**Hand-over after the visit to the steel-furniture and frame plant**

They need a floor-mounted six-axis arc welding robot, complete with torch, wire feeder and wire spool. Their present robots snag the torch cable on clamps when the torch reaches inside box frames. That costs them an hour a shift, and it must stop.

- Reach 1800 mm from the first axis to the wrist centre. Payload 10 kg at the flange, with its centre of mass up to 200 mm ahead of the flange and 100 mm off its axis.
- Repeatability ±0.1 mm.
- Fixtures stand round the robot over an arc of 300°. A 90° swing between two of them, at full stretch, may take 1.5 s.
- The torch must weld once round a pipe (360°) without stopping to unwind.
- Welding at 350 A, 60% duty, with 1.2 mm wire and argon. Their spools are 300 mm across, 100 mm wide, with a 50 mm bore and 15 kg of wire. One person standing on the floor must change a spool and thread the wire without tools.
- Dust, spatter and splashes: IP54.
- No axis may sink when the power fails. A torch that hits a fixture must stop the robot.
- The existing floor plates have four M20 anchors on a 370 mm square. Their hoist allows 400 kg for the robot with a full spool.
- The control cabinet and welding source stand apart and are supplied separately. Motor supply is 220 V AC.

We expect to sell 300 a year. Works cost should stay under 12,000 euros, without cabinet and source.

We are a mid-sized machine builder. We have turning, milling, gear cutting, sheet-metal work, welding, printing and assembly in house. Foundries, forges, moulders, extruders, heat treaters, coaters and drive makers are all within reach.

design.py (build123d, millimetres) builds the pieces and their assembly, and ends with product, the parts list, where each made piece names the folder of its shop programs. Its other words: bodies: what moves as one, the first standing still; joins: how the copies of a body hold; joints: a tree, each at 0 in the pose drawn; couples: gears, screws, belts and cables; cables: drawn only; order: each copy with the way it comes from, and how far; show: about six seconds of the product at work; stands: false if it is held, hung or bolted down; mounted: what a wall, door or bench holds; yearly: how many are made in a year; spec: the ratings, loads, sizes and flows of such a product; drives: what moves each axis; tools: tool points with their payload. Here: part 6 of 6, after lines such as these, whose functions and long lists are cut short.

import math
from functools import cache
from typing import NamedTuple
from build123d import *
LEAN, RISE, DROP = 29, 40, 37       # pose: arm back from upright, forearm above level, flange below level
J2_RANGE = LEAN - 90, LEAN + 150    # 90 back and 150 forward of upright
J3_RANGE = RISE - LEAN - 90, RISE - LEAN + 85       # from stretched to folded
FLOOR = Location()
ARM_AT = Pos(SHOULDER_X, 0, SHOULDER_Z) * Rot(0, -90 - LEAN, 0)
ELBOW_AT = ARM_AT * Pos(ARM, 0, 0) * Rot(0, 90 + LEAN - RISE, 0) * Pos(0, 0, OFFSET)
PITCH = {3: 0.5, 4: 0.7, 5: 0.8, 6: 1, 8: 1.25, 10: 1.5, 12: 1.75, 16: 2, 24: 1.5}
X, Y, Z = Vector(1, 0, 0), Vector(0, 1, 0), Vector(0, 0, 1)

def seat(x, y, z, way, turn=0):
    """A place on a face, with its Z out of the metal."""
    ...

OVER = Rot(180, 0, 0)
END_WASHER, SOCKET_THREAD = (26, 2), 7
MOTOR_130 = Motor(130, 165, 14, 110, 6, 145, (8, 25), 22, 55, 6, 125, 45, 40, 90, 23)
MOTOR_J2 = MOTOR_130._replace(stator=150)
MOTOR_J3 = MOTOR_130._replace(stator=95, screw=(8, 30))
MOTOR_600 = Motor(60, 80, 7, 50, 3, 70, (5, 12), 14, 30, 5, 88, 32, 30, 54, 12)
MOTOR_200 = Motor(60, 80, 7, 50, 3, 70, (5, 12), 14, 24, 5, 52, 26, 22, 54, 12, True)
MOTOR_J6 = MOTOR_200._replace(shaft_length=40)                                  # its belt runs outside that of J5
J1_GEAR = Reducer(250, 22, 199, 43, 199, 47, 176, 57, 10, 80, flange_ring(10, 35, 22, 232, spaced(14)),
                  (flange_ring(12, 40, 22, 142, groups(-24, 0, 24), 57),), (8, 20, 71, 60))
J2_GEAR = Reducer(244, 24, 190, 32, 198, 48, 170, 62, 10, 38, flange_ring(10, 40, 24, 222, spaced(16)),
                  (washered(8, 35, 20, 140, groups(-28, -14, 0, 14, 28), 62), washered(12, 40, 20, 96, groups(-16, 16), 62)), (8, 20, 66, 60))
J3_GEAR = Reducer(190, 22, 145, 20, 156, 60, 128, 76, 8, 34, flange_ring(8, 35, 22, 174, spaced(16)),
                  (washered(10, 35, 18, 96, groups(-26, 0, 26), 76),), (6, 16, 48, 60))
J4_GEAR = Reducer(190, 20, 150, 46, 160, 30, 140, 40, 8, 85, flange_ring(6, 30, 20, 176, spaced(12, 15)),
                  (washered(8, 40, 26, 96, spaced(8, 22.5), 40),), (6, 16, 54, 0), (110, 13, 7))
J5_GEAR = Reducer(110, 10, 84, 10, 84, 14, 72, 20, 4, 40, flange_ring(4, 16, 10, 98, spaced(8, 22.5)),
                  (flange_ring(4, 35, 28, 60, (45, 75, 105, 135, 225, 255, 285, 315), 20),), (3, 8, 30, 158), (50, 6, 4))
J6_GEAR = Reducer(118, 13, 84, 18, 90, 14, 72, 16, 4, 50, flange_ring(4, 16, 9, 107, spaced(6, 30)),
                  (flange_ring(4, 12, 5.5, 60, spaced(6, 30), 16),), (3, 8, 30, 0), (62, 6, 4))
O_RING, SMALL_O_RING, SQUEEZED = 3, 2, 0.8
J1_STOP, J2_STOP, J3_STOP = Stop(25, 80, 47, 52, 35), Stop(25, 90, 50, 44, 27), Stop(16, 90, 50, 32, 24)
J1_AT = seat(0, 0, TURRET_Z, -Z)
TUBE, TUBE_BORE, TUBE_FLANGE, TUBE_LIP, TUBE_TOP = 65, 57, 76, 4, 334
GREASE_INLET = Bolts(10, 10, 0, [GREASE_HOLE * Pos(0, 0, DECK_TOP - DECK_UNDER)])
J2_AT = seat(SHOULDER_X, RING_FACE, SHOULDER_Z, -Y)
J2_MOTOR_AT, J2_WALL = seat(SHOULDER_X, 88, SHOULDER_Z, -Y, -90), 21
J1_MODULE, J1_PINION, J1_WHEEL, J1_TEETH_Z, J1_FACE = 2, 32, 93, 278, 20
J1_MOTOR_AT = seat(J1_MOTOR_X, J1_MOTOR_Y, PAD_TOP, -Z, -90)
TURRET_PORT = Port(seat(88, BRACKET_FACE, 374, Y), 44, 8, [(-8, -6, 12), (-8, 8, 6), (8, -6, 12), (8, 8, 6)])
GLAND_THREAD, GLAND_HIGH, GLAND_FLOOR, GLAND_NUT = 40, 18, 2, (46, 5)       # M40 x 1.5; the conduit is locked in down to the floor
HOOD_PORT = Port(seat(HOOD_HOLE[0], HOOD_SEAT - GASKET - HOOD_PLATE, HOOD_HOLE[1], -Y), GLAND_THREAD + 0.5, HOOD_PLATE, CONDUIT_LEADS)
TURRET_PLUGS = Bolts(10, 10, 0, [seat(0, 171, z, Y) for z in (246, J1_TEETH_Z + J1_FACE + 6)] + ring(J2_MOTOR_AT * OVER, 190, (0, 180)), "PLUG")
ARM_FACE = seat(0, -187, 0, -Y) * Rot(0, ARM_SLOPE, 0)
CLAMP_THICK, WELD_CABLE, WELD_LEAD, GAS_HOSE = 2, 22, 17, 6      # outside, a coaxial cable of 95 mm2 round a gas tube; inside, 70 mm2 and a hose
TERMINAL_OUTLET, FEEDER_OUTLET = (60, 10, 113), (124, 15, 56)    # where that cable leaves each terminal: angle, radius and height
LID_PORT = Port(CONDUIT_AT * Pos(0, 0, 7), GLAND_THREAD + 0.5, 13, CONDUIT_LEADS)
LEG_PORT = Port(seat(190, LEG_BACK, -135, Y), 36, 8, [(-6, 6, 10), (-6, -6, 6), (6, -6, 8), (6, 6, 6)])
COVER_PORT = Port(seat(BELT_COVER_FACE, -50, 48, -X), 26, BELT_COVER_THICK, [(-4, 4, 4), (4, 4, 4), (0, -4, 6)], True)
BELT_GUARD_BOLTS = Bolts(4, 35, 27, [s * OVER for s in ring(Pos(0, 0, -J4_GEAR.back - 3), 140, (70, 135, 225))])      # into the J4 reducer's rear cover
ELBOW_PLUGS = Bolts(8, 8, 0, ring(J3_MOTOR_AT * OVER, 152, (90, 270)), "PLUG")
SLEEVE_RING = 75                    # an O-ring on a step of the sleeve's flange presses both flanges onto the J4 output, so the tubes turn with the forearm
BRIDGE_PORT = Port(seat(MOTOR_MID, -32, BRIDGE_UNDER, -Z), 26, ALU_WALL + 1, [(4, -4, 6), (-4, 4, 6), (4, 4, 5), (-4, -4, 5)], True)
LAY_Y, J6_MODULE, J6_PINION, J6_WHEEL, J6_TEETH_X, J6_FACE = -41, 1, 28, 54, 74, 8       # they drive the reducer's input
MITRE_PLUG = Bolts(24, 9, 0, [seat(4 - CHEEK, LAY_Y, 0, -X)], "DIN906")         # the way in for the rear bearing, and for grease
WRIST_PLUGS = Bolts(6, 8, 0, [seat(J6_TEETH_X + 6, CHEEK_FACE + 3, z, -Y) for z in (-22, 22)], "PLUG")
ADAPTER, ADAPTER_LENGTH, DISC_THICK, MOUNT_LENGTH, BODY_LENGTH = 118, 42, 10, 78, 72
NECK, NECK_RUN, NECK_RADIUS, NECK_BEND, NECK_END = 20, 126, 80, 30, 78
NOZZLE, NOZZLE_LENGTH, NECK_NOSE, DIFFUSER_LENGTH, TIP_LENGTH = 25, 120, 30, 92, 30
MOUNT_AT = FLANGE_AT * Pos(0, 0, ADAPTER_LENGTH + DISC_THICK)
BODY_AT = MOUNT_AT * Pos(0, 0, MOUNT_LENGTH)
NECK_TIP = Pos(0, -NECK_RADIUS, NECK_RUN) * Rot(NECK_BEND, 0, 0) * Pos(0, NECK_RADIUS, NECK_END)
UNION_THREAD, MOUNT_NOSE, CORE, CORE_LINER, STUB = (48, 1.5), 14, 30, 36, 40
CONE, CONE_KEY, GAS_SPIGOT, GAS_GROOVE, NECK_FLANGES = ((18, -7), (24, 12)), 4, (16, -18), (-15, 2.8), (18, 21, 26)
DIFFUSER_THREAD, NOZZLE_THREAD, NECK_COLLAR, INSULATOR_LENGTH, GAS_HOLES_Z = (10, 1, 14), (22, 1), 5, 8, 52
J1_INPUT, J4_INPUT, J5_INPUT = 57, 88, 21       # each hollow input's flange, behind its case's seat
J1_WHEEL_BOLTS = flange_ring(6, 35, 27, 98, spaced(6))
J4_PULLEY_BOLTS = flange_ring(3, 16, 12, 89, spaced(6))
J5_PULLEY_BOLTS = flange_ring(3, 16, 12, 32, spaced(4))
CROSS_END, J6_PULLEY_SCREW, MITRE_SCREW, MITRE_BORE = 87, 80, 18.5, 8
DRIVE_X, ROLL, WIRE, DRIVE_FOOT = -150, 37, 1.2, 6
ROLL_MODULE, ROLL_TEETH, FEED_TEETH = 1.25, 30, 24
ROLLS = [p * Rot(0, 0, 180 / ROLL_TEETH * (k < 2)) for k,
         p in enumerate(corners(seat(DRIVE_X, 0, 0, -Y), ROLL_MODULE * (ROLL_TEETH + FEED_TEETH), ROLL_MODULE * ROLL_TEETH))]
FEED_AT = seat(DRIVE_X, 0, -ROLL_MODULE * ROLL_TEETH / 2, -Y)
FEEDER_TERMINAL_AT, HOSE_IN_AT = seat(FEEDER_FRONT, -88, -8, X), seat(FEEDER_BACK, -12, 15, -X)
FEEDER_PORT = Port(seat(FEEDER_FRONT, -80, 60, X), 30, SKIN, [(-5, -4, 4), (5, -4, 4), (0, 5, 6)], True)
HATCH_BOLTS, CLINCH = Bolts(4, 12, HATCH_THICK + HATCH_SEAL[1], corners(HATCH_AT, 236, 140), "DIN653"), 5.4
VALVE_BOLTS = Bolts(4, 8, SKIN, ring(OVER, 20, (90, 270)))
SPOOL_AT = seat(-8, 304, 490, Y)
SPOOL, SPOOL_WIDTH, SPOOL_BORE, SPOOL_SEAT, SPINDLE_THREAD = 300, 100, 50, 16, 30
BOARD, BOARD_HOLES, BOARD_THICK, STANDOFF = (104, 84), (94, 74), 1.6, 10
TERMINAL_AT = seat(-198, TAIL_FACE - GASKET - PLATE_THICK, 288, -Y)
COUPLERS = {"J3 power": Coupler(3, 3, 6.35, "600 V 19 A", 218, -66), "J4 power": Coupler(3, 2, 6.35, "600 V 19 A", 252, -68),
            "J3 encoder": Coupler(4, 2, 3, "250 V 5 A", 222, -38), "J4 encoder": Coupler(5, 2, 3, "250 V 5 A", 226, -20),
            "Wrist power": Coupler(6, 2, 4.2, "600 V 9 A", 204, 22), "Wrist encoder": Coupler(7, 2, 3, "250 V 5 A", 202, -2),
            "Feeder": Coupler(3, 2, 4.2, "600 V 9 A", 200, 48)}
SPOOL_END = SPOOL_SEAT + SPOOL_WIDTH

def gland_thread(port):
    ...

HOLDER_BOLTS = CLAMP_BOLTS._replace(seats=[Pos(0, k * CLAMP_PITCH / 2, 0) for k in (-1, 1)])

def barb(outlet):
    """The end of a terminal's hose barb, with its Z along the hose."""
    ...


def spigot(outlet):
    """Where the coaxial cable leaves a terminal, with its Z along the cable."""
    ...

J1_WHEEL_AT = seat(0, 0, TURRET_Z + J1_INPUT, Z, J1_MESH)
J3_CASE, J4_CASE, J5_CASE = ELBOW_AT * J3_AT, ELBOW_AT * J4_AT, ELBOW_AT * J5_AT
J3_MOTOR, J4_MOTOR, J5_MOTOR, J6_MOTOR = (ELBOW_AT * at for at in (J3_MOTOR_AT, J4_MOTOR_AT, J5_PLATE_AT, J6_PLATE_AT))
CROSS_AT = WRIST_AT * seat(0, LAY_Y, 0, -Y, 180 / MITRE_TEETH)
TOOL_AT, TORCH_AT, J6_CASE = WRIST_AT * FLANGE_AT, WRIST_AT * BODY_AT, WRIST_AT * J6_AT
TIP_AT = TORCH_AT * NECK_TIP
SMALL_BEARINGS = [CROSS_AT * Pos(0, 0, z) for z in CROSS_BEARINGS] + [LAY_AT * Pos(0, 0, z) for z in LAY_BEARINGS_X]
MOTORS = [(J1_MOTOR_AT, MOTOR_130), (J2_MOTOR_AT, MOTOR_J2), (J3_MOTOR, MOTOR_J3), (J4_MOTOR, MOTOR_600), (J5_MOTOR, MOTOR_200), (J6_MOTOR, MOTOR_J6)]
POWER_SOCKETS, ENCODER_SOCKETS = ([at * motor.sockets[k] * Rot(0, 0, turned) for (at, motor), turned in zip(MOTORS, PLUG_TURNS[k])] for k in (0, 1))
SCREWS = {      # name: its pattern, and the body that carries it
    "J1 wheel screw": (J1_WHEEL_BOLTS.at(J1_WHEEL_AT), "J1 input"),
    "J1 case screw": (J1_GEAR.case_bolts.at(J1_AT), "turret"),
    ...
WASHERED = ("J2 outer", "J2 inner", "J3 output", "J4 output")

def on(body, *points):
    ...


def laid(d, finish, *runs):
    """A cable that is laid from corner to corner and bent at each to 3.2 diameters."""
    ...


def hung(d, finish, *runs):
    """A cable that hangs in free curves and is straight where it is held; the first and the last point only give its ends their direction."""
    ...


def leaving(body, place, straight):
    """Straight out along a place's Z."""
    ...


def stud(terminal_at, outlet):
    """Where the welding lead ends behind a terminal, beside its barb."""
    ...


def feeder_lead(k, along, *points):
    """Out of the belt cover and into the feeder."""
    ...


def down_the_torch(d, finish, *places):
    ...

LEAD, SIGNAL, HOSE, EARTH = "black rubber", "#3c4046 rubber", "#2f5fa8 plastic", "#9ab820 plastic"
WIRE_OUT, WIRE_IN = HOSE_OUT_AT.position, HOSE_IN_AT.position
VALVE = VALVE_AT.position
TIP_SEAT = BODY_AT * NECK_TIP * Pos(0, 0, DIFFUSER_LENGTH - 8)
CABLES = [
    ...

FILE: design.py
    feeder_lead(1, 4, (-8, -36, 30), (-8, -6, 5)),
    feeder_lead(2, 0, (-290, -96, 63), (-290, -96, 24)),
    laid(WELD_LEAD, LEAD, leaving("elbow", stud(FEEDER_TERMINAL_AT, FEEDER_OUTLET), 55), on("elbow", (-41, -8, 0))),
    laid(6, HOSE, leaving("elbow", FEEDER_TERMINAL_AT * barb(FEEDER_OUTLET), 17), on("elbow", VALVE + (42, 0, 14), VALVE + (25, 0, 14))),
    laid(6, HOSE, on("elbow", VALVE + (-25, 0, 14), VALVE + (-47, 0, 14), (-100, -38, -40), (-20, -30, -34), (-20, -7, -3))),
    hung(WIRE, "copper", on("turret", (-140, 362, 400), (-147, 364, 478), (-160, WIRE_OUT.Y, 590), WIRE_OUT - Z * 18, WIRE_OUT)),
    hung(4, "steel", on("elbow", WIRE_IN, WIRE_IN + X * 18, (DRIVE_X - 100, 0, 0), (DRIVE_X, 0, 0))),       # inlet liner
    laid(WIRE, "copper", on("elbow", (DRIVE_X - 100, 0, 0), (DRIVE_X + 100, 0, 0))),
    down_the_torch(4, "steel", MOUNT_AT * Pos(0, 0, -STUB), BODY_AT * Pos(0, 0, NECK_RUN), BODY_AT * NECK_TIP * Pos(0, 0, -NECK_END), TIP_SEAT),     # neck liner
    down_the_torch(WIRE, "copper", TIP_SEAT, BODY_AT * NECK_TIP * Pos(0, 0, NECK_COLLAR + NOZZLE_LENGTH)),
]


# ---------------------------------------------------------------- the product
def copies(name, count=None, first=1):
    return [f"{name}-{k}" for k in range(first, first + (count or len(SCREWS[name][0].seats)))]


def washer_copies(name):
    return copies(name + " washer", len(copies(name + " screw")))


def ones(*names):
    return [name + "-1" for name in names]


def way(place, axis=Z):
    return [round(v, 6) for v in tuple((place * Pos(axis)).position - place.position)]


def point(place, x=0, y=0, z=0):
    return [round(v, 4) for v in tuple((place * Pos(x, y, z)).position)]


def made(name, material, finish, **more):
    return {name: {"folder": name.lower().replace(" ", "_"), "material": material, "finish": finish, **more}}


def bought(name, title, finish, grams=None, **more):
    return {name: {"bought": title, "finish": finish, **({"grams": grams} if grams else {}), **more}}


def thread(place, d, pitch, start, end, male=False):
    return {"male": male, "d": d, "pitch": pitch, "from": point(place, z=start), "to": point(place, z=end)}


def tapped(*patterns):
    return [thread(s, b.size, PITCH[b.size], 0, -b.depth - 1) for b in patterns for s in b.seats]


def motor_parts(name, title, motor, grams):
    power, encoder = ([thread(socket, d, 1, SOCKET_THREAD, 0, True)] for socket, d in zip(motor.sockets, (motor.socket, 12)))
    return {**bought(name + " stator", title, BLACK, grams[0]), **bought(name + " rotor", title, "steel", grams[1], threads=tapped(motor.end_bolt)),
            **bought(name + " brake", title, BLACK, grams[2], **({} if motor.rear else {"threads": power})),
            **bought(name + " encoder", title, "black plastic", grams[3], threads=encoder + power * motor.rear)}


def reducer_parts(joint, title, gear, grams, bolts=None, flange_z=0, finish=None, **case):
    inner = {"crossed roller bearing": "steel", "input bearing": "steel", "input seal": "black rubber"} if gear.inlet else {"main bearing": "steel", "cycloid wheel": "steel"}
    return {**bought(joint + " reducer case", title, finish or WHITE, grams[0], **case),
            **bought(joint + " reducer output", title, "steel", grams[1], threads=tapped(*gear.out_bolts)),
            **bought(joint + " reducer input", title, "steel", grams[2], **({"threads": tapped(bolts.at(Pos(0, 0, -flange_z) * OVER))} if bolts else {})),
            **{k: v for (part, look), mass in zip(inner.items(), grams[3:]) for k, v in bought(f"{joint} {part}", title, look, mass).items()}}


def motor_copies(joint):
    return [f"{joint} motor {part}-1" for part in ("stator", "brake", "encoder")]


def in_case(joint):
    """What stands still in a strain wave unit's case."""
    return ones(*(f"{joint} {part}" for part in ("crossed roller bearing", "input bearing", "input seal")))


def reducer_copies(joint):
    cycloidal = copies(joint + " main bearing", 2) + copies(joint + " cycloid wheel", 2)
    inner = cycloidal if joint < "J4" else in_case(joint) + [joint + " input bearing-2"]
    return ones(*(f"{joint} reducer {part}" for part in ("case", "output", "input"))) + inner


def bearing(name, k=1):
    return [f"{name} inner ring-{k}", f"{name} outer ring-{k}"]


def plug(name, title, d, grams):
    return bought(name, title, "black plastic", grams, threads=[thread(FLOOR, d, 1, 0, SOCKET_THREAD)])


def fitting(name, title, finish, d, grams):
    return bought(name, title, finish, grams, threads=[thread(FLOOR, d, 1.5, -18, 0, True)])


def grommet(name, port, grams):
    return bought(name + " grommet", f"split cable grommet {port.hole} for {len(port.leads)} leads", "black rubber", grams, material="rubber EPDM")


def stop_parts(pin, sleeve, stop, finish, grams):
    return {**bought(pin, f"unhardened parallel pin with drawing thread ISO 8733 {stop.pin} x {stop.length}", "steel", grams[0]),
            **bought(sleeve, f"polyurethane bush {stop.sleeve} x {stop.proud - 2} for a {stop.pin} pin", finish, grams[1], material="TPU")}


def diamond_pin(name, gear, grams):
    return bought(name, f"hardened and ground diamond dowel pin {gear.dowel[0]} x {gear.dowel[1]}, shank p6", "steel", grams)


def coupler_parts(name, coupler):
    title = f"keyed latching panel connector, {coupler.columns * coupler.rows} poles at {coupler.pitch} pitch, {coupler.rating}"
    grams = round(math.prod(coupler.body) * coupler.length / 1200)
    return {**bought(name + " lead socket", title, "white plastic", grams, material="PA6"), **bought(name + " lead plug", title, "black plastic", grams, material="PA6")}


def gland(name, port, finish):
    return bought(name, f"conduit fitting M{GLAND_THREAD} x 1.5, IP66, with locking clip for a 38 corrugated conduit and strain relief for 2 leads", finish, 40,
                  material="PA6", threads=[thread(FLOOR, GLAND_THREAD, 1.5, -gland_thread(port), 0, True)])


def screw_title(bolts):
    return f"{bolts.kind} {'' if bolts.kind == 'TAPPING' else 'M'}{bolts.size}x{bolts.length}"


def put(what, direction=None, travel=40, **more):
    step = {"put": [what] if isinstance(what, str) else what, **more}
    return {**step, "from": list(direction), "travel": travel} if direction else step


def drive_in(name, first=1, count=None):
    """Screws of one pattern that go in along one direction."""
    bolts = SCREWS[name][0]
    return put(copies(name, count, first), way(bolts.seats[first - 1]), bolts.length + 2)


def washered_in(name):
    """Screws with their washers."""
    screwed = drive_in(name + " screw")
    return {**screwed, "put": washer_copies(name)}, screwed


def plug_in(name, socket, inside):
    """A plug inside the forearm comes in through the motor window."""
    return put(name, path=[list(Vector(way(socket)) * 9), [0, 100, 0]]) if inside else put(name, way(socket), 20)


def group(name, *steps):
    return {"group": name, "steps": list(steps)}


def hinge(name, on, moves, place, axis=None, **more):
    return {"name": name, "type": "hinge", "on": on, "moves": moves, "at": point(place), "axis": list(axis) if axis else way(place), **more}


def geared(follows, drive, ratio, follower, driver, **more):
    return {"follows": follows, "drive": drive, "ratio": ratio, "between": [follower, driver], **more}


def belted(follows, drive, follower, driver, belt):
    return {"follows": follows, "drive": drive, "between": [follower, driver], "belt": belt}


WHITE, BLACK, DARK = "#ececee paint", "#161618 paint", "#2c2e30 paint"
IRON, CAST_ALU, ALU, GEAR_STEEL = "ductile iron", "aluminium A356", "aluminium 6061-T6", "alloy steel 42CrMo4"
ALONG, ABOVE, TOOL_WAY = Vector(way(ELBOW_AT, X)), Vector(way(ELBOW_AT)), Vector(way(TOOL_AT))
J1_RATIO, J2_RATIO, J3_RATIO, J4_RATIO, J5_RATIO, J6_RATIO = 36.75, 121, 121, 50, 80, 30
LARGE_FRAME, SMALL_FRAME = "130 frame, shaft seal, 24 V brake of 16 N m, absolute encoder", "60 frame, 24 V brake of 1.3 N m, absolute encoder"
TORCH_NECK = "air-cooled robot torch neck 350 A, 30 degrees, insulated, with keyed cone and union nut"
TORCH_MOUNT = "hollow-wrist torch collision mount with 24 V switch and insulated cable stub"
TORCH_SOCKET = "Euro torch socket 400 A with guide tube and insulating flange"
WIRE_DRIVE = "four-roll wire drive with insulating body, 24 V 80 W motor and worm gearbox"

PIECES = {
    **made("Base", IRON, BLACK), **made("Connector box", CAST_ALU, BLACK), **made("Turret", IRON, WHITE), **made("Lower arm", CAST_ALU, WHITE),
    **made("Elbow", CAST_ALU, WHITE), **made("Junction lid", CAST_ALU, WHITE), **made("Forearm", CAST_ALU, WHITE), **made("Forearm cover", CAST_ALU, WHITE),
    **made("Motor cover", CAST_ALU, WHITE), **made("Wrist housing", CAST_ALU, WHITE),
    **made("Cable tube", "steel C45", "blackened steel"), **made("J1 wheel", GEAR_STEEL, "blackened steel"), **made("J1 pinion", GEAR_STEEL, "blackened steel"),
    **made("J6 wheel", GEAR_STEEL, "blackened steel"), **made("Lay shaft", GEAR_STEEL, "blackened steel"), **made("Cross shaft", GEAR_STEEL, "blackened steel"),
    **made("Spindle", GEAR_STEEL, "blackened steel"), **made("Bore sleeve", "acetal (POM)", "black plastic"), **made("Lead tube", "acetal (POM)", "black plastic"),
    **made("Belt guard", "PA12", "grey plastic"), **made("Junction plate", "mild steel S235", "zinc steel"),
    **{k: v for joint in ("J4", "J5", "J6") for name in (" pulley", " motor pulley") for k, v in made(joint + name, ALU, "aluminium").items()},
    **made("Motor plate", "mild steel S235", "zinc steel"), **made("End washer", "mild steel S235", "zinc steel"),
    **made("Torch adapter", ALU, "aluminium"), **made("Insulating disc", "phenolic laminate", "#c4c6c8 plastic"),
    **made("Connector plate", "mild steel S235", BLACK), **made("Tail plate", "mild steel S235", BLACK), **made("Bottom cover", "steel DC01", BLACK),
    **made("Belt cover", "aluminium 5052-H32", WHITE),
    **{k: v for name in ("Cover", "Lid", "Motor", "Belt") for k, v in made(name + " gasket", "rubber NBR", "#d8d8da rubber").items()},
    **made("Plate gasket", "rubber NBR", "black rubber"), **made("Tail gasket", "rubber NBR", "black rubber"),
    **made("Hood gasket", "rubber NBR", "black rubber"), **made("Battery gasket", "rubber NBR", "black rubber"), **made("Harness grommet", "rubber NBR", "black rubber"),
    **made("Hood plate", "mild steel S235", BLACK), **made("Battery hatch", "mild steel S235", BLACK),
    **made("Grip back plate", "mild steel S235", "zinc steel"), **made("Grip front plate", "mild steel S235", "zinc steel"),
    **made("Cable clamp", "stainless steel 304", "stainless steel"), **made("Battery board", "FR4", "green"),
    **made("Feeder shelf", "structural steel S355", BLACK), **made("Feeder insulator", "phenolic laminate", "black plastic"),
    **made("Front plate", "phenolic laminate", "#e03a2c plastic"),
    **made("Feeder floor", "steel DC01", DARK), **made("Feeder hood", "steel DC01", DARK),
    **made("Feeder door", "steel DC01", DARK), **made("Feeder stay", "steel DC01", DARK), **made("Feeder hatch", "aluminium 5052-H32", DARK),
    **made("Hatch gasket", "rubber NBR", "black rubber"),
    **made("Spool bracket", "structural steel S355", BLACK), **made("Spool rib", "structural steel S355", BLACK),
    **made("Brake plate", "mild steel S235", "zinc steel"), **made("Spool guard", "PC", "clear"),
    **made("Spool spindle", ALU, "aluminium", threads=[thread(FLOOR, SPINDLE_THREAD, 2, SPOOL_END + 24, SPOOL_END - 1, True)]),
    **made("Spool nut", "acetal (POM)", "black plastic", threads=[thread(FLOOR, SPINDLE_THREAD, 2, 0, 18)]),

    **motor_parts("J1 motor", "AC servo motor 2 kW 220 V 9.55 N m, " + LARGE_FRAME, MOTOR_130, (6600, 2600, 1900, 400)),
    **motor_parts("J2 motor", "AC servo motor 3 kW 220 V 14.3 N m, " + LARGE_FRAME, MOTOR_J2, (7900, 3100, 1900, 400)),
    **motor_parts("J3 motor", "AC servo motor 1 kW 220 V 4.8 N m, " + LARGE_FRAME, MOTOR_J3, (4300, 1700, 1900, 400)),
    **motor_parts("J4 motor", "AC servo motor 600 W 220 V 1.91 N m, " + SMALL_FRAME, MOTOR_600, (1100, 450, 350, 100)),
    **motor_parts("J5 motor", "AC servo motor 200 W 220 V 0.64 N m, " + SMALL_FRAME, MOTOR_200, (580, 240, 300, 80)),
    **motor_parts("J6 motor", "AC servo motor 200 W 220 V 0.64 N m, shaft 40 long, " + SMALL_FRAME, MOTOR_J6, (580, 250, 300, 80)),
    **reducer_parts("J1", "hollow cycloidal reducer, size 100C, 36.75:1, 980 N m", J1_GEAR, (6400, 6500, 1400, 500, 2100), J1_WHEEL_BOLTS, J1_INPUT),
    **reducer_parts("J2", "cycloidal reducer, size 110E, 121:1, 1078 N m", J2_GEAR, (5600, 7000, 700, 450, 1600)),
    **reducer_parts("J3", "cycloidal reducer, size 40E, 121:1, 412 N m", J3_GEAR, (3100, 3500, 400, 250, 900)),
    **reducer_parts("J4", "sealed large-bore strain wave reducer, size 45, 74 bore, 50:1, 176 N m", J4_GEAR, (2950, 1700, 1200, 300, 270, 35), J4_PULLEY_BOLTS, J4_INPUT,
                    threads=tapped(BELT_GUARD_BOLTS)),
    **reducer_parts("J5", "sealed flat hollow strain wave reducer, size 25, 80:1, 44 N m", J5_GEAR, (560, 480, 230, 50, 25, 6), J5_PULLEY_BOLTS, J5_INPUT),
    **reducer_parts("J6", "sealed large-bore strain wave reducer, size 25, 41 bore, 30:1, 15 N m", J6_GEAR, (850, 380, 280, 50, 35, 8), finish="blackened steel"),
    **bought("Mitre gear", "case-hardened mitre gear, module 1.25, 20 teeth, bore 8 with keyway", "blackened steel",
             20, threads=[thread(seat(8, 0, MITRE_SCREW, X), 3, 0.5, 0, -3)]),
    **bought("J4 belt", "toothed belt HTD 675-5M-9", "black rubber", 22), **bought("J5 belt", "toothed belt HTD 775-5M-9", "black rubber", 26),
    **bought("J6 belt", "toothed belt HTD 950-5M-9", "black rubber", 31),
    # The 6800 bearings have C3 clearance, part of which their tight seats take up
    **{k: v for half in ("inner", "outer") for name, title,
       grams in (("Small", "ball bearing 6800-2RS C3 10 x 19 x 5", 2.7), ("Wheel", "ball bearing 6816-2RS 80 x 100 x 10", 75))
       for k, v in bought(f"{name} bearing {half} ring", title, "steel", grams).items()},
    **bought("Tube seal", "lip seal 65 x 85 x 8", "black rubber", 35, material="rubber NBR"),
    **bought("Flange seal", "lip seal 40 x 52 x 7", "black rubber", 10, material="rubber NBR"),
    **bought("Mitre spacer", "ground spacer ring 10.1 x 12.5 x 2", "steel", 0.7),
    **bought("Mitre key", "parallel key DIN 6885 A 2 x 2 x 10", "steel", 0.3), **bought("Pulley key", "parallel key DIN 6885 A 3 x 3 x 12", "steel", 0.8),
    **bought("Tube O-ring", f"ORING {TUBE}x{SMALL_O_RING}", "black rubber"),
    **bought("Sleeve O-ring", f"ORING {SLEEVE_RING}x{SMALL_O_RING}", "black rubber"),
    **bought("Torch O-ring", f"ORING {GAS_SPIGOT[0] - 2 * SMALL_O_RING}x{SMALL_O_RING}", "black rubber"),
    **bought("Motor O-ring", f"ORING {MOTOR_130.pilot}x{SMALL_O_RING}", "black rubber"),
    **{k: v for name, inner in (("J1", J1_GEAR.pilot), ("J2", J2_GEAR.pilot), ("J3", J3_GEAR.pilot)) for k,
       v in bought(name + " O-ring", f"ORING {inner + 5}x{O_RING}", "black rubber").items()},
    **diamond_pin("Large dowel", J1_GEAR, 6.5), **diamond_pin("Dowel", J3_GEAR, 2.9), **diamond_pin("Small dowel", J5_GEAR, 0.4),
    **bought("Tool dowel", "ISO2338 5x10", "steel"),
    **bought("Disc dowel", "ISO2338 4x8", "steel"), **bought("Spool dowel", "ISO2338 6x16", "steel"),
    **stop_parts("J1 stop pin", "Buffer", J1_STOP, "black rubber", (305, 60)), **stop_parts("J2 stop pin", "J2 stop sleeve", J2_STOP, "#d8d8da rubber", (345, 48)),
    **stop_parts("Stop pin", "Stop sleeve", J3_STOP, "#d8d8da rubber", (140, 28)),
    **bought("Tube bush", "push-in cable bush with rounded mouth for a 57 hole", "black plastic", 7, material="PA6"),
    **bought("Clamp liner", "split rubber sleeve for a 22 cable, 30 long", "black rubber", 6, material="rubber EPDM"),
    **grommet("Turret", TURRET_PORT, 20), **grommet("Leg", LEG_PORT, 9), **grommet("Cover", COVER_PORT, 6),
    **grommet("Feeder", FEEDER_PORT, 7), **grommet("Bridge", BRIDGE_PORT, 10),
    **bought("Sleeve grommet", "wiping grommet 64 for a 56 tube", "black rubber", 11, material="rubber EPDM"),
    **gland("Conduit gland", LID_PORT, "#ececee plastic"), **gland("Hood gland", HOOD_PORT, "black plastic"),
    **bought("Gland nut", f"gland lock nut M{GLAND_THREAD} x 1.5", "nickel", 24, threads=[thread(FLOOR, GLAND_THREAD, 1.5, 0, GLAND_NUT[1])]),
    **bought("Conduit holder", "ribbed holder for a 38 corrugated conduit, with two M5 inserts", "black plastic", 32, material="PA6-GF30", threads=tapped(HOLDER_BOLTS)),
    **bought("Lead tie", "heat-stabilised cable tie 4.8 x 250", "black plastic", 1.5, material="PA6", flexible=True),
    **bought("Plug boot", "clear insulating boot for a Euro torch plug", "clear", 24, material="silicone"),
    # These washers are the hardened kind, 300 HV, and come captive on their screws
    **{name + " washer": {"bought": f"ISO7089 M{SCREWS[name + ' screw'][0].size}", "finish": "zinc steel"} for name in WASHERED},
    **bought("Earth lug", "crimp ring terminal M6, 6 mm2", "copper", 3), **bought("Clinch nut", "CLINCH M4", "zinc steel"),
    **bought("Insulating bush", "insulating collar bush M5 x 10", "black plastic", 0.4, material="PPS-GF40"),
    **plug("Large power plug", "keyed angled motor plug M23, 8 poles, 30 A continuous", 23, 140),
    **plug("Small power plug", "keyed angled motor plug M12, 6 poles, 12 A", 12, 22), **plug("Encoder plug", "keyed angled encoder plug M12, 8 poles", 12, 22),
    **bought("Harness connector", "keyed modular heavy-duty connector, size 24B, 12 poles 40 A, 24 poles 10 A and earth, 400 V", "grey paint", 380),
    **bought("Signal connector", "keyed modular heavy-duty connector, size 24B, 72 poles 10 A and earth", "grey paint", 330),
    **{k: v for name, coupler in COUPLERS.items() for k, v in coupler_parts(name, coupler).items()},
    **fitting("Grease nipple", "bulkhead grease nipple for a 6 hose", "zinc steel", 12, 28),
    **bought("Grease union", "straight hose union M10 for a 6 hose", "zinc steel", 16, threads=[thread(FLOOR, 10, PITCH[10], -GREASE_INLET.length, 0, True)]),
    **fitting("Welding socket", "insulated welding panel socket 400 A", "black plastic", 20, 130), **fitting("Gas coupling", "bulkhead gas coupling", "brass", 12, 40),
    **fitting("Welding terminal", "insulated terminal 400 A with gas passage, for a coaxial current and gas cable", "black plastic", 20, 420),
    **fitting("Feeder terminal", "insulated panel terminal 400 A with gas passage, for a coaxial current and gas cable", "nickel", 20, 260),
    **fitting("Hose boot", "wire conduit quick coupling with bend guard", "black rubber", 12, 110),
    **bought("Large lock nut", "lock nut M20 x 1.5", "zinc steel", 20, threads=[thread(FLOOR, 20, 1.5, 0, 6)]), **bought("Lock nut", "ISO4035 M12x1.5", "zinc steel"),
    **bought("Stand-off", f"STANDOFF M3x{STANDOFF}", "zinc steel"), **bought("Washer", "ISO7089 M5", "zinc steel"),
    **bought("Collision mount", TORCH_MOUNT, BLACK, 850, threads=[thread(FLOOR, *UNION_THREAD, MOUNT_LENGTH + MOUNT_NOSE, MOUNT_LENGTH, True)]),
    **bought("Mount liner", TORCH_MOUNT, "black plastic", 65, material="PPS-GF40"), **bought("Mount core", TORCH_MOUNT, "copper", 700),
    **bought("Torch body", TORCH_NECK, "#e0cfae brass", 650, threads=[thread(FLOOR, *UNION_THREAD, 1, MOUNT_NOSE + 2)]),
    **bought("Swan neck", TORCH_NECK, "#e0cfae brass", 250, threads=[thread(NECK_TIP, *NOZZLE_THREAD, NECK_NOSE - 2, NECK_COLLAR, True)]),
    **bought("Neck sleeve", TORCH_NECK, "#8a5a2b plastic", 35, material="phenolic laminate"),
    **bought("Neck conductor", TORCH_NECK, "copper", 330, threads=[thread(NECK_TIP, *DIFFUSER_THREAD[:2], NECK_NOSE, NECK_NOSE - DIFFUSER_THREAD[2] - 2)]),
    **bought("Gas diffuser", "torch gas diffuser and tip holder M10 x 1 to M6", "brass", 58,
             threads=[thread(FLOOR, *DIFFUSER_THREAD[:2], NECK_NOSE - DIFFUSER_THREAD[2], NECK_NOSE, True), thread(FLOOR, 6, PITCH[6], DIFFUSER_LENGTH, DIFFUSER_LENGTH - 10)]),
    **bought("Nozzle insulator", "ceramic insulating ring for a torch diffuser", "white", 5, material="ceramic"),
    **bought("Gas nozzle", "screw-on torch gas nozzle 25 x 120, nickel-plated copper", "nickel", 145, threads=[thread(FLOOR, *NOZZLE_THREAD, 0, NECK_NOSE - NECK_COLLAR)]),
    **bought("Contact tip", "contact tip M6 for 1.2 wire", "copper", 11, threads=[thread(FLOOR, 6, 1, -8, 0, True)]),
    **bought("Wire drive", WIRE_DRIVE, "dark grey paint", 3200), **bought("Feed pinion", WIRE_DRIVE, "steel", 35),
    **bought("Feed roll", WIRE_DRIVE, "steel", 125), **bought("Pressure roll", WIRE_DRIVE, "steel", 125),
    **bought("Gas valve", "solenoid gas valve 24 V 5 W", "brass", 150, threads=tapped(VALVE_BOLTS)),
    **bought("Torch socket", TORCH_SOCKET, "brass", 380, threads=[thread(FLOOR, 33, 2, 40, 27, True)]),
    **bought("Socket flange", TORCH_SOCKET, "black plastic", 26, material="PA6-GF30"),
    **bought("Torch plug", "Euro torch plug 400 A", "brass", 260, threads=[thread(FLOOR, 33, 2, 28, 40)]),
    **bought("Wire spool", "D300 spool with 15 kg of 1.2 welding wire", "#3a3a3c plastic", 15700),
    **bought("Brake washer", "felt washer 31 x 84 x 3", "grey felt", 5, material="felt"),
    **{name: {"bought": screw_title(bolts), "finish": "zinc steel"} for name, (bolts, _) in SCREWS.items()},

    **{k: v for name, b in (("Turret grease plug", TURRET_PLUGS), ("Elbow grease plug", ELBOW_PLUGS), ("Wrist grease plug", WRIST_PLUGS))
       for k, v in bought(name, f"hexagon socket screw plug M{b.size} with captive seal", "zinc steel", round(b.size ** 3 / 110),
                          threads=[thread(FLOOR, b.size, PITCH[b.size], -b.length, 0, True)]).items()},
    **bought("Mitre plug", "hexagon socket pipe plug DIN 906 M24 x 1.5", "zinc steel", 26, threads=[thread(FLOOR, 24, PITCH[24], -MITRE_PLUG.length, 0, True)]),
    **bought("Hatch screw", "knurled thumb screw DIN 653 M4 x 12", "zinc steel", 6, threads=[thread(FLOOR, 4, PITCH[4], -HATCH_BOLTS.length, 0, True)]),
}

LEAD_SOCKETS, LEAD_PLUGS = (ones(*(f"{name} lead {part}" for name in COUPLERS)) for part in ("socket", "plug"))
BODIES = {
    "base": ones("Base", "J1 reducer output") + copies("J1 cycloid wheel", 2),
    "turret": ones("Turret", "J1 reducer case", "J1 O-ring", "Wheel bearing outer ring", "Tube seal", "J2 reducer case", "J2 O-ring", "Tail plate",
                   "Tail gasket", "Welding terminal", "Hood gasket", "Hood plate", "Hood gland", "Gland nut", "Turret grommet",
                   "Spool bracket", "Spool dowel", "Spool guard", "Spool spindle", "Brake washer", "Brake plate", "Spool nut",
                   "Hose boot") + ["Large lock nut-2", "Lock nut-2"] + motor_copies("J1") + motor_copies("J2")
    + [c for name in ("J1 main bearing", "J2 main bearing", "Motor O-ring", "J2 stop pin", "J2 stop sleeve", "Spool rib", "Large power plug", "Encoder plug") for c in copies(name, 2)],
    "lower arm": ones("Lower arm", "J2 reducer output", "J3 reducer output", "Dowel") + ["Large dowel-2", "Earth lug-2"]
    + [c for name in ("J2 cycloid wheel", "J3 cycloid wheel", "Cable clamp", "Clamp liner", "Conduit holder") for c in copies(name, 2)],
    "elbow": ones("Elbow", "J3 reducer case", "J3 O-ring", "J4 reducer case", "J4 belt",
                  "Motor plate", "Belt cover", "Belt guard", "Junction lid", "Junction plate", "Conduit gland",
                  "Belt gasket", "Lid gasket", "Leg grommet", "Cover grommet", "Sleeve grommet", "Feeder grommet", "Hatch gasket", "Feeder hatch",
                  "Small power plug", "Feeder shelf", "Feeder insulator", "Feeder floor", "Feeder hood", "Feeder door", "Front plate",
                  "Wire drive", "Gas valve", "Torch socket", "Socket flange", "Torch plug", "Plug boot", "Feeder terminal")
    + ["Hose boot-2", "Gland nut-2", "Large lock nut-3", "Lock nut-3", "Large power plug-3", "Motor O-ring-3"] + motor_copies("J3") + motor_copies("J4") + copies("J3 main bearing", 2)
    + copies("Stop pin", 2) + copies("Stop sleeve", 2) + copies("Washer", 4) + copies("Clinch nut", 4) + copies("Encoder plug", 2, 3)
    + in_case("J4") + LEAD_SOCKETS + LEAD_PLUGS + copies("Feeder stay", 4),
    "forearm": ones("Forearm", "J4 reducer output", "Bore sleeve", "Sleeve O-ring", "Lead tube", "Lead tie", "Cover gasket", "Forearm cover", "Motor gasket", "Motor cover", "Bridge grommet",
                    "J5 belt", "J6 belt", "J5 reducer case") + ["Dowel-2", "J4 input bearing-2"] + in_case("J5")
    + motor_copies("J5") + motor_copies("J6") + copies("Motor plate", 2, 2) + copies("Washer", 8, 5) + copies("Small power plug", 2, 2) + copies("Encoder plug", 2, 5),
    "wrist": ones("Wrist housing", "J5 reducer output", "Small dowel", "J6 reducer case", "Flange seal", "Small bearing outer ring")
    + ["J5 input bearing-2"] + in_case("J6") + copies("Small bearing outer ring", 2, 3),
    "flange": ones("Spindle", "J6 reducer output", "Tool dowel", "Torch adapter", "Insulating disc", "Collision mount", "Mount liner", "Mount core", "Torch body",
                   "Torch O-ring", "Swan neck", "Neck sleeve", "Neck conductor", "Nozzle insulator", "Gas diffuser", "Contact tip", "Gas nozzle")
    + ["J6 input bearing-2", "Small dowel-2"] + copies("Disc dowel", 2) + copies("Insulating bush", 6),
    "J1 input": ones("J1 reducer input", "J1 wheel", "Wheel bearing inner ring"),
    "J1 rotor": ones("J1 motor rotor", "J1 pinion", "End washer", "Shaft end screw"),
    "J2 rotor": ["J2 motor rotor-1", "J2 reducer input-1"],
    "J3 rotor": ones("J3 motor rotor", "J3 reducer input"),
    "J4 input": ones("J4 reducer input", "J4 pulley"),
    "J4 rotor": ones("J4 motor rotor", "J4 motor pulley") + ["End washer-2", "Shaft end screw-2"],
    "J5 input": ones("J5 reducer input", "J5 pulley") + ["Small bearing outer ring-2"],
    "J5 rotor": ones("J5 motor rotor", "J5 motor pulley") + ["End washer-3", "Shaft end screw-3"],
    "lay shaft": ["Lay shaft-1", "Mitre gear-2", "Mitre key-2", "Mitre spacer-2", "Mitre set screw-2"] + copies("Small bearing inner ring", 2, 3),
    "cross shaft": ones("Cross shaft", "J6 pulley", "Pulley key", "Mitre gear", "Mitre key", "Mitre spacer", "Mitre set screw") + copies("Small bearing inner ring", 2),
    "J6 input": ones("J6 reducer input", "J6 wheel"),
    "J6 rotor": ones("J6 motor rotor", "J6 motor pulley") + ["End washer-4", "Shaft end screw-4"],
    "feed pinion": ones("Feed pinion"),
    **{f"{name.lower()} roll {k}": [f"{name} roll-{k}"] for name in ("Feed", "Pressure") for k in (1, 2)},
    "spool": ones("Wire spool"),
}
for screw_name, (_, carrier) in SCREWS.items():
    if carrier:
        BODIES[carrier] += copies(screw_name)
for joint_name in WASHERED:
    BODIES[SCREWS[joint_name + " screw"][1]] += washer_copies(joint_name)

PRESSED = [
    ("Wheel bearing inner ring-1", "J1 wheel-1"), ("Wheel bearing outer ring-1", "Turret-1"), ("Tube seal-1", "Turret-1"),
    ("Tube bush-1", "Cable tube-1"), ("Tube bush-2", "Base-1"), ("Turret grommet-1", "Turret-1"), ("Leg grommet-1", "Elbow-1"),
    ("J1 stop pin-1", "Base-1"), *((c, "Turret-1") for c in copies("J2 stop pin", 2)), *((c, "Elbow-1") for c in copies("Stop pin", 2)),
    ("Buffer-1", "J1 stop pin-1"), *zip(copies("J2 stop sleeve", 2) + copies("Stop sleeve", 2), copies("J2 stop pin", 2) + copies("Stop pin", 2)),
    *((c, "Feeder door-1") for c in copies("Clinch nut", 4)),
    ("Large dowel-1", "Base-1"), ("Large dowel-2", "Lower arm-1"), ("Dowel-1", "Lower arm-1"), ("Dowel-2", "Forearm-1"), ("Small dowel-1", "Wrist housing-1"),
    ("Small dowel-2", "Spindle-1"), ("Disc dowel-1", "Torch adapter-1"), ("Disc dowel-2", "Insulating disc-1"), ("Spool dowel-1", "Spool spindle-1"),
    ("Tool dowel-1", "Spindle-1"), ("Plug boot-1", "Torch plug-1"),
    ("Small bearing outer ring-2", "J5 pulley-1"), ("Small bearing outer ring-3", "Wrist housing-1"), ("Small bearing outer ring-4", "Wrist housing-1"),
    *((f"Small bearing inner ring-{k}", "Cross shaft-1" if k < 3 else "Lay shaft-1") for k in (1, 2, 3, 4)),
    *zip(LEAD_PLUGS, LEAD_SOCKETS),
    ("Flange seal-1", "Wrist housing-1"), ("J6 wheel-1", "J6 reducer input-1"), *((c, "Battery hatch-1") for c in copies("Stand-off", 4)),
]
SNAPPED = [*((c, "Junction plate-1") for c in LEAD_SOCKETS), ("Cover grommet-1", "Belt cover-1"), ("Sleeve grommet-1", "Belt cover-1"),
           ("Feeder grommet-1", "Feeder door-1"), ("Bridge grommet-1", "Forearm-1")]
CLAMPED = list(zip(copies("Clamp liner", 2), copies("Cable clamp", 2)))
TIED = [("Lead tie-1", "Bore sleeve-1")]
BONDED = [("Small bearing outer ring-1", "J5 reducer output-1")]        # anaerobic retaining compound of medium strength; the seat's floor takes the mitre's thrust
WELDED = [(c, "Spool bracket-1") for c in copies("Spool rib", 2)]       # 3 mm MIG fillets
WELDED += zip(copies("Feeder stay", 4), ones("Feeder floor", "Feeder floor", "Feeder hood", "Feeder hood"))       # three spot welds each


def belt_motor(joint, k, plate, travel):
    """A small motor built up aside with its plate and pulley."""
    out = Vector(way(MOTORS[k + 1][0]))
    return group(joint + " drive", put(plate), put(motor_copies(joint) + [joint + " motor rotor-1"], -out, travel), drive_in(joint + " motor screw"),
                 put(joint + " motor pulley-1", out, travel), put(f"End washer-{k}", out), drive_in("Shaft end screw", k, 1))


ORDER = [
    put("Base-1"), put("Large dowel-1", Z), put("Cable tube-1", Z), put("Tube O-ring-1", Z, 190), put("Tube bush-1", Z), put("J1 stop pin-1", Z, 60), put("Buffer-1", Z),
    group("J1 gearing", put(reducer_copies("J1")), put("J1 O-ring-1", Z, 70), put("J1 wheel-1", Z),
          drive_in("J1 wheel screw"), put(bearing("Wheel bearing"), Z)),
    group("turret", put("Turret-1"), put("Tube seal-1", -Z, 130), put("@J1 gearing", -Z, 120), drive_in("J1 case screw")),
    put("@turret", Z, 200), drive_in("J1 output screw"),        # the base stands on trestles until its bottom cover is on
    put(["Tube bush-2", "Grease union-1"], -Z), put("Bottom cover-1", -Z), drive_in("Bottom cover screw"),
    group("J1 drive", put(motor_copies("J1") + ["J1 motor rotor-1"]), put("Motor O-ring-1", -Z, 70), put("J1 pinion-1", -Z, 60),
          put("End washer-1", -Z), drive_in("Shaft end screw", 1, 1)),
    put("@J1 drive", Z, 80), drive_in("J1 motor screw"),
    group("J2 gearing", put(reducer_copies("J2")), put("J2 O-ring-1", Y, 100)),
    put("@J2 gearing", -Y, 100), drive_in("J2 case screw"), put(copies("J2 stop pin", 2), -Y, 60), put(copies("J2 stop sleeve", 2), -Y),
    group("J2 drive", put(motor_copies("J2") + ["J2 motor rotor-1"]), put("Motor O-ring-2", -Y, 70)),
    put("@J2 drive", Y, 80), drive_in("J2 motor screw"), drive_in("Turret grease plug"),
    group("lower arm", put("Lower arm-1"), put(["Large dowel-2", "Dowel-1"], Y)),
    put("@lower arm", -Y, 60), *washered_in("J2 outer"), *washered_in("J2 inner"), put("Earth lug-2", -Y), drive_in("Arm earth screw"),

    group("J3 gearing", put(reducer_copies("J3")), put("J3 O-ring-1", Y, 70)),
    group("J4 gearing", put(reducer_copies("J4")), put("J4 pulley-1", -ALONG), drive_in("J4 pulley screw")),
    group("J3 drive", put(motor_copies("J3") + ["J3 motor rotor-1"]), put("Motor O-ring-3", -Y, 70)),
    belt_motor("J4", 2, "Motor plate-1", 40),
    group("elbow", put("Elbow-1"), put("@J3 gearing", -Y, 70), drive_in("J3 case screw"), put(copies("Stop pin", 2), -Y, 60), put(copies("Stop sleeve", 2), -Y),
          put("@J3 drive", Y, 80), drive_in("J3 motor screw"), drive_in("Elbow grease plug"), put("Leg grommet-1", Y),
          put("@J4 gearing", ALONG, 150), drive_in("J4 case screw"), put("@J4 drive", ALONG, 50), put(copies("Washer", 4), ALONG),
          drive_in("J4 plate screw"), put("J4 belt-1", in_place="threaded"), put("Belt guard-1", -ALONG, 110), drive_in("Belt guard screw")),
    put("@elbow", Y, 40), *washered_in("J3 output"),
    put("Lead tube-1", ALONG, 160), put("Bore sleeve-1", ALONG, 210), put("Sleeve O-ring-1", ALONG, 60),        # the wrist leads go in with the sleeve

    group("forearm", put("Forearm-1"), put("Dowel-2", -ALONG)),
    put("@forearm", ALONG, 70), put(washer_copies("J4 output"), path=[list(ALONG * 42), list(Y * 120 - ABOVE * 30)]),       # from the open side
    drive_in("J4 output screw"), put("Lead tie-1", in_place="tied"),
    group("J5 gearing", put(reducer_copies("J5")), put("J5 pulley-1", -Y), drive_in("J5 pulley screw")),
    put("@J5 gearing", Y, 50), drive_in("J5 case screw"),
    group("cross shaft", put("Cross shaft-1"), put("Mitre spacer-1", Y), put("Mitre key-1", way(CROSS_AT, X)), put("Mitre gear-1", Y),
          drive_in("Mitre set screw", 1, 1), put(bearing("Small bearing"), -Y, 70)),
    put("@cross shaft", Y, 90), put(bearing("Small bearing", 2), -Y), put("Pulley key-1", way(CROSS_AT, X), 6), put("J6 pulley-1", -Y), drive_in("Pulley set screw"),
    group("lay shaft", put("Lay shaft-1"), put(bearing("Small bearing", 4), -TOOL_WAY, 65)),
    group("J6 gearing", put(reducer_copies("J6")), put("J6 wheel-1", -TOOL_WAY)),
    group("spindle", put("Spindle-1"), put("Small dowel-2", -TOOL_WAY), put("Tool dowel-1", TOOL_WAY)),
    group("wrist", put("Wrist housing-1"), put("Small dowel-1", -Y), put("Flange seal-1", TOOL_WAY, 60),
          put("@lay shaft", TOOL_WAY, 110), put(bearing("Small bearing", 3), -TOOL_WAY, 85),
          put("Mitre spacer-2", -TOOL_WAY, 80), put("Mitre key-2", -Y), put("Mitre gear-2", path=[list(TOOL_WAY * -16), list(Y * -50)]),
          drive_in("Mitre set screw", 2, 1), drive_in("Mitre plug"), put("@J6 gearing", TOOL_WAY, 50), drive_in("Cap screw"),
          put("@spindle", TOOL_WAY, 80), drive_in("J6 output screw"), drive_in("Wrist grease plug")),
    put("@wrist", Y, 30), drive_in("J5 output screw"),
    belt_motor("J5", 3, "Motor plate-2", 40), put("@J5 drive", -Y, 160), belt_motor("J6", 4, "Motor plate-3", 50), put("@J6 drive", -Y, 160),
    put(copies("Washer", 8, 5), -Y), drive_in("Wrist plate screw"), put("J5 belt-1", in_place="threaded"), put("J6 belt-1", in_place="threaded"),

    *(plug_in(name, sockets[k], k > 3) for k in range(6) for name,
      sockets in (((copies("Large power plug", 3) + copies("Small power plug", 3))[k], POWER_SOCKETS), (f"Encoder plug-{k + 1}", ENCODER_SOCKETS))),
    put("Bridge grommet-1", -ABOVE, 20), put("Cover gasket-1", -Y), put("Forearm cover-1", -Y), drive_in("Cover screw"),
    put("Motor gasket-1", Y), put("Motor cover-1", Y), drive_in("Motor cover screw"),
    group("sockets", put("Junction plate-1"), put(LEAD_SOCKETS, -Y, 25)), put("@sockets", -Y, 70), drive_in("Terminal screw"),
    put("Belt gasket-1", -ALONG), put("Belt cover-1", -ALONG), drive_in("Belt cover screw"), put(ones("Cover grommet", "Sleeve grommet"), -ALONG),
    group("junction", put("Junction lid-1"), put("Conduit gland-1", -Y), put("Gland nut-2", Y)),
    put("Lid gasket-1", -Y), put(LEAD_PLUGS, -Y, 20), put("@junction", -Y, 50), drive_in("Lid screw"),      # the tails let the lid stand 100 off while they are plugged in
    group("hood plate", put("Hood plate-1"), put("Hood gland-1", -Y), put("Gland nut-1", Y)),
    put("Hood gasket-1", -Y), put("@hood plate", -Y), drive_in("Hood screw"), put("Turret grommet-1", Y),
    *(put(f"Conduit holder-{k}", path=[way(ARM_AT * ARM_FACE, X * run), list(Y * -100)]) for k, run in ((1, -140), (2, 70))),     # in through the pockets
    put(copies("Clamp liner", 2), way(ARM_AT * ARM_FACE)), put(copies("Cable clamp", 2), way(ARM_AT * ARM_FACE)), drive_in("Clamp screw"),
    group("tail", put("Tail plate-1"), put("Welding terminal-1", -Y), put("Large lock nut-2", Y)),
    put("Tail gasket-1", -Y), put("@tail", -Y), drive_in("Tail plate screw"),
    put("Grip back plate-1", -X), put("Harness grommet-1", -X), put("Harness grommet-2", -X), put("Grip front plate-1", -X), drive_in("Grip screw"),
    put("Earth lug-1", -X), drive_in("Earth screw"), put("Connector box-1", -X), drive_in("Box screw"),
    group("connectors", put("Connector plate-1"), put(ones("Harness connector", "Signal connector"), -X),
          drive_in("Connector screw"), put(ones("Welding socket", "Gas coupling", "Grease nipple"), -X),
          put(ones("Large lock nut", "Lock nut") + ["Lock nut-4"], X)),
    put("Plate gasket-1", -X), put("@connectors", -X), drive_in("Connector plate screw"),
    group("battery", put("Battery hatch-1"), put(copies("Stand-off", 4), -X), put("Battery board-1", X), drive_in("Board screw")),
    put("Battery gasket-1", -X), put("@battery", -X), drive_in("Battery hatch screw"),

    group("floor", put("Feeder floor-1"), put(copies("Feeder stay", 2), ABOVE)), group("hood", put("Feeder hood-1"), put(copies("Feeder stay", 2, 3), -ABOVE)),
    group("feeder", put("Feeder shelf-1"), put("Feeder insulator-1", ABOVE), drive_in("Insulator screw"), put("@floor", ABOVE),
          put(ones("Wire drive", "Feed pinion") + copies("Feed roll", 2) + copies("Pressure roll", 2), ABOVE),
          drive_in("Drive screw"), put("Gas valve-1", ABOVE, 170), drive_in("Valve screw"),
          put("@hood", -Y, 220), drive_in("Floor screw")),
    put("@feeder", ABOVE), drive_in("Shelf screw"),
    group("door", put("Feeder door-1"), put(copies("Clinch nut", 4), -Y), put("Front plate-1", ALONG), drive_in("Front plate screw"),
          put("Feeder grommet-1", ALONG), put("Feeder terminal-1", ALONG), put("Large lock nut-3", -ALONG),
          put("Hose boot-2", -ALONG), put("Lock nut-3", ALONG), put(ones("Torch socket", "Socket flange"), ALONG, 100), drive_in("Socket screw")),
    put("@door", Y, 220), drive_in("Door screw"), *(drive_in("Stay screw", first, 2) for first in (1, 3, 5, 7)),
    put("Hatch gasket-1", Y), put("Feeder hatch-1", Y), drive_in("Hatch screw"),
    group("torch plug", put("Torch plug-1"), put("Plug boot-1", ALONG, 70)), put("@torch plug", ALONG, 24),
    group("bracket", put("Spool bracket-1"), put(copies("Spool rib", 2), Z, 170)), group("spool spindle", put("Spool spindle-1"), put("Spool dowel-1", -Y)),
    put("@bracket", Y), put(copies("Bracket screw"), path=[[0, 22, 0], [0, 0, 140]]), put("Spool guard-1", Y), put("@spool spindle", Y),
    drive_in("Spindle screw"), put("Hose boot-1", Z), put("Lock nut-2", -Z, 14),
    put("Wire spool-1", Y, 140), put("Brake washer-1", Y), put("Brake plate-1", Y), put("Spool nut-1", Y),
    put("Torch adapter-1", TOOL_WAY), drive_in("Adapter screw"), put("Disc dowel-1", TOOL_WAY), put("Insulating disc-1", TOOL_WAY), put("Disc dowel-2", TOOL_WAY),
    put(ones("Collision mount", "Mount liner", "Mount core"), TOOL_WAY, 50), put(copies("Insulating bush", 6), TOOL_WAY, 70), drive_in("Mount screw"),
    group("torch", put(ones("Swan neck", "Neck sleeve", "Neck conductor", "Torch body")), put("Torch O-ring-1", -TOOL_WAY, 25), put("Nozzle insulator-1", way(TIP_AT)),
          put("Gas diffuser-1", way(TIP_AT), 50), put("Contact tip-1", way(TIP_AT)), put("Gas nozzle-1", way(TIP_AT), 125)),
    put("@torch", TOOL_WAY),
]

product = {
    "name": "Six-axis arc welding robot",
    "yearly": 300,
    "pieces": PIECES,
    "bodies": BODIES,
    "joins": [[a, b, kind] for kind, pairs in (("press", PRESSED), ("snap", SNAPPED), ("weld", WELDED), ("clamp", CLAMPED), ("tie", TIED), ("glue", BONDED))
              for a, b in pairs],
    "joints": [
        hinge("J1", "base", "turret", J1_AT, Z, range=[-165, 165]),
        hinge("J2", "turret", "lower arm", J2_AT, Y, range=list(J2_RANGE)),
        hinge("J3", "lower arm", "elbow", J3_CASE, Y, range=list(J3_RANGE)),
        hinge("J4", "elbow", "forearm", J4_CASE, range=[-190, 190]),
        hinge("J5", "forearm", "wrist", J5_CASE, Y, range=[-130 - RISE - DROP, 130 - RISE - DROP]),
        hinge("J6", "wrist", "flange", J6_CASE, range=[-220, 220]),     # what a through-arm torch cable without a swivel allows
        hinge("J1 input", "turret", "J1 input", J1_WHEEL_AT), hinge("J1 rotor", "turret", "J1 rotor", J1_MOTOR_AT, Z),
        hinge("J2 rotor", "turret", "J2 rotor", J2_MOTOR_AT, Y), hinge("J3 rotor", "elbow", "J3 rotor", J3_MOTOR, Y),
        hinge("J4 input", "elbow", "J4 input", J4_CASE), hinge("J4 rotor", "elbow", "J4 rotor", J4_MOTOR, ALONG),
        hinge("J5 input", "forearm", "J5 input", J5_CASE, Y), hinge("J5 rotor", "forearm", "J5 rotor", J5_MOTOR, Y),
        hinge("lay shaft", "wrist", "lay shaft", SMALL_BEARINGS[2]), hinge("cross shaft", "wrist", "cross shaft", SMALL_BEARINGS[0], Y),
        hinge("J6 input", "wrist", "J6 input", J6_CASE), hinge("J6 rotor", "forearm", "J6 rotor", J6_MOTOR, Y),
        hinge("feed", "elbow", "feed pinion", ELBOW_AT * FEED_AT, Y),
        *(hinge(name, "elbow", name, ELBOW_AT * at, Y) for name, at in zip(("feed roll 1", "feed roll 2", "pressure roll 2", "pressure roll 1"), ROLLS)),
        hinge("spool", "turret", "spool", SPOOL_AT, holds_by=["Brake washer-1", "Wire spool-1"]),
    ],
    "couples": [
        geared("J1 input", "J1", -J1_RATIO, "J1 reducer input-1", "J1 reducer output-1", unit=True),
        geared("J1 rotor", "J1 input", -J1_WHEEL / J1_PINION, "J1 pinion-1", "J1 wheel-1"),
        geared("J2 rotor", "J2", J2_RATIO, "J2 reducer input-1", "J2 reducer output-1", unit=True),
        geared("J3 rotor", "J3", -J3_RATIO, "J3 reducer input-1", "J3 reducer output-1", unit=True),
        geared("J4 input", "J4", -J4_RATIO, "J4 reducer input-1", "J4 reducer output-1", unit=True),
        belted("J4 rotor", "J4 input", "J4 motor pulley-1", "J4 pulley-1", "J4 belt-1"),
        geared("J5 input", "J5", -J5_RATIO, "J5 reducer input-1", "J5 reducer output-1", unit=True),
        belted("J5 rotor", "J5 input", "J5 motor pulley-1", "J5 pulley-1", "J5 belt-1"),
        geared("J6 input", "J6", -J6_RATIO, "J6 reducer input-1", "J6 reducer output-1", unit=True),      # it divides the play of spur and mitre gears to 0.9 arcmin
        geared("lay shaft", "J6 input", -J6_WHEEL / J6_PINION, "Lay shaft-1", "J6 wheel-1"),
        geared("cross shaft", "lay shaft", 1, "Mitre gear-1", "Mitre gear-2"),
        belted("J6 rotor", "cross shaft", "J6 motor pulley-1", "J6 pulley-1", "J6 belt-1"),     # the belt also passes on the turn of J5, which the controller makes up for
        *(geared(f"feed roll {k}", "feed", -FEED_TEETH / ROLL_TEETH, f"Feed roll-{k}", "Feed pinion-1") for k in (1, 2)),
        *(geared(f"pressure roll {k}", f"feed roll {k}", -1, f"Pressure roll-{k}", f"Feed roll-{k}") for k in (1, 2)),
    ],
    "drives": [
        {"joint": "J1", "by": ["J1 motor stator-1", "J1 motor rotor-1"], "rated": 800, "peak": 2400, "speed": 168, "brake": True},
        {"joint": "J2", "by": ["J2 motor stator-1", "J2 motor rotor-1"], "rated": 1078, "peak": 2690, "speed": 148, "brake": True},
        {"joint": "J3", "by": ["J3 motor stator-1", "J3 motor rotor-1"], "rated": 410, "peak": 1030, "speed": 148, "brake": True},
        {"joint": "J4", "by": ["J4 motor stator-1", "J4 motor rotor-1"], "rated": 70, "peak": 200, "speed": 300, "brake": True},
        {"joint": "J5", "by": ["J5 motor stator-1", "J5 motor rotor-1"], "rated": 44, "peak": 96, "speed": 240, "brake": True},
        {"joint": "J6", "by": ["J6 motor stator-1", "J6 motor rotor-1"], "rated": 14, "peak": 28, "speed": 520, "brake": True, "with": "J5"},
        {"joint": "feed", "by": ["Wire drive-1", "Feed pinion-1"], "rated": 3, "peak": 6, "speed": 1100},
    ],
    "tools": [{"on": "Spindle-1", "at": point(TOOL_AT), "payload_kg": 10}],
    "cables": CABLES,
    "order": ORDER,
    "show": [
        {"move": {"J1": -25, "J2": 50, "J3": 12, "J4": 30, "J5": -42, "J6": -60}, "seconds": 1.5},
        {"move": {"J1": 25, "J4": -30, "J6": 60, "feed": -1440, "spool": 150}, "seconds": 2.5, "steady": True},
        {"move": {"J1": 60, "J2": 15, "J3": 0, "J4": -70, "J5": -135, "J6": 180}, "seconds": 1.2},
        {"move": {"J1": 0, "J2": 0, "J3": 0, "J4": 0, "J5": 0, "J6": 0}, "seconds": 1.3},
    ],
    "stands": False,
    "mounted": ["Base-1"],
    "spec": {"grams": 303000, "ip": 54,
             "flows": [{"of": "argon", "bar": 0.5, "in": point(TORCH_AT), "out": point(TIP_AT, 7, 0, NOZZLE_LENGTH - 24), "bore": 2},
                       *({"of": "argon", "bar": 3, "in": point(at * barb(outlet), z=-2), "out": point(at * spigot(outlet), z=-1.5), "bore": 2}
                         for at, outlet in ((TERMINAL_AT, TERMINAL_OUTLET), (ELBOW_AT * FEEDER_TERMINAL_AT, FEEDER_OUTLET)))]},
}
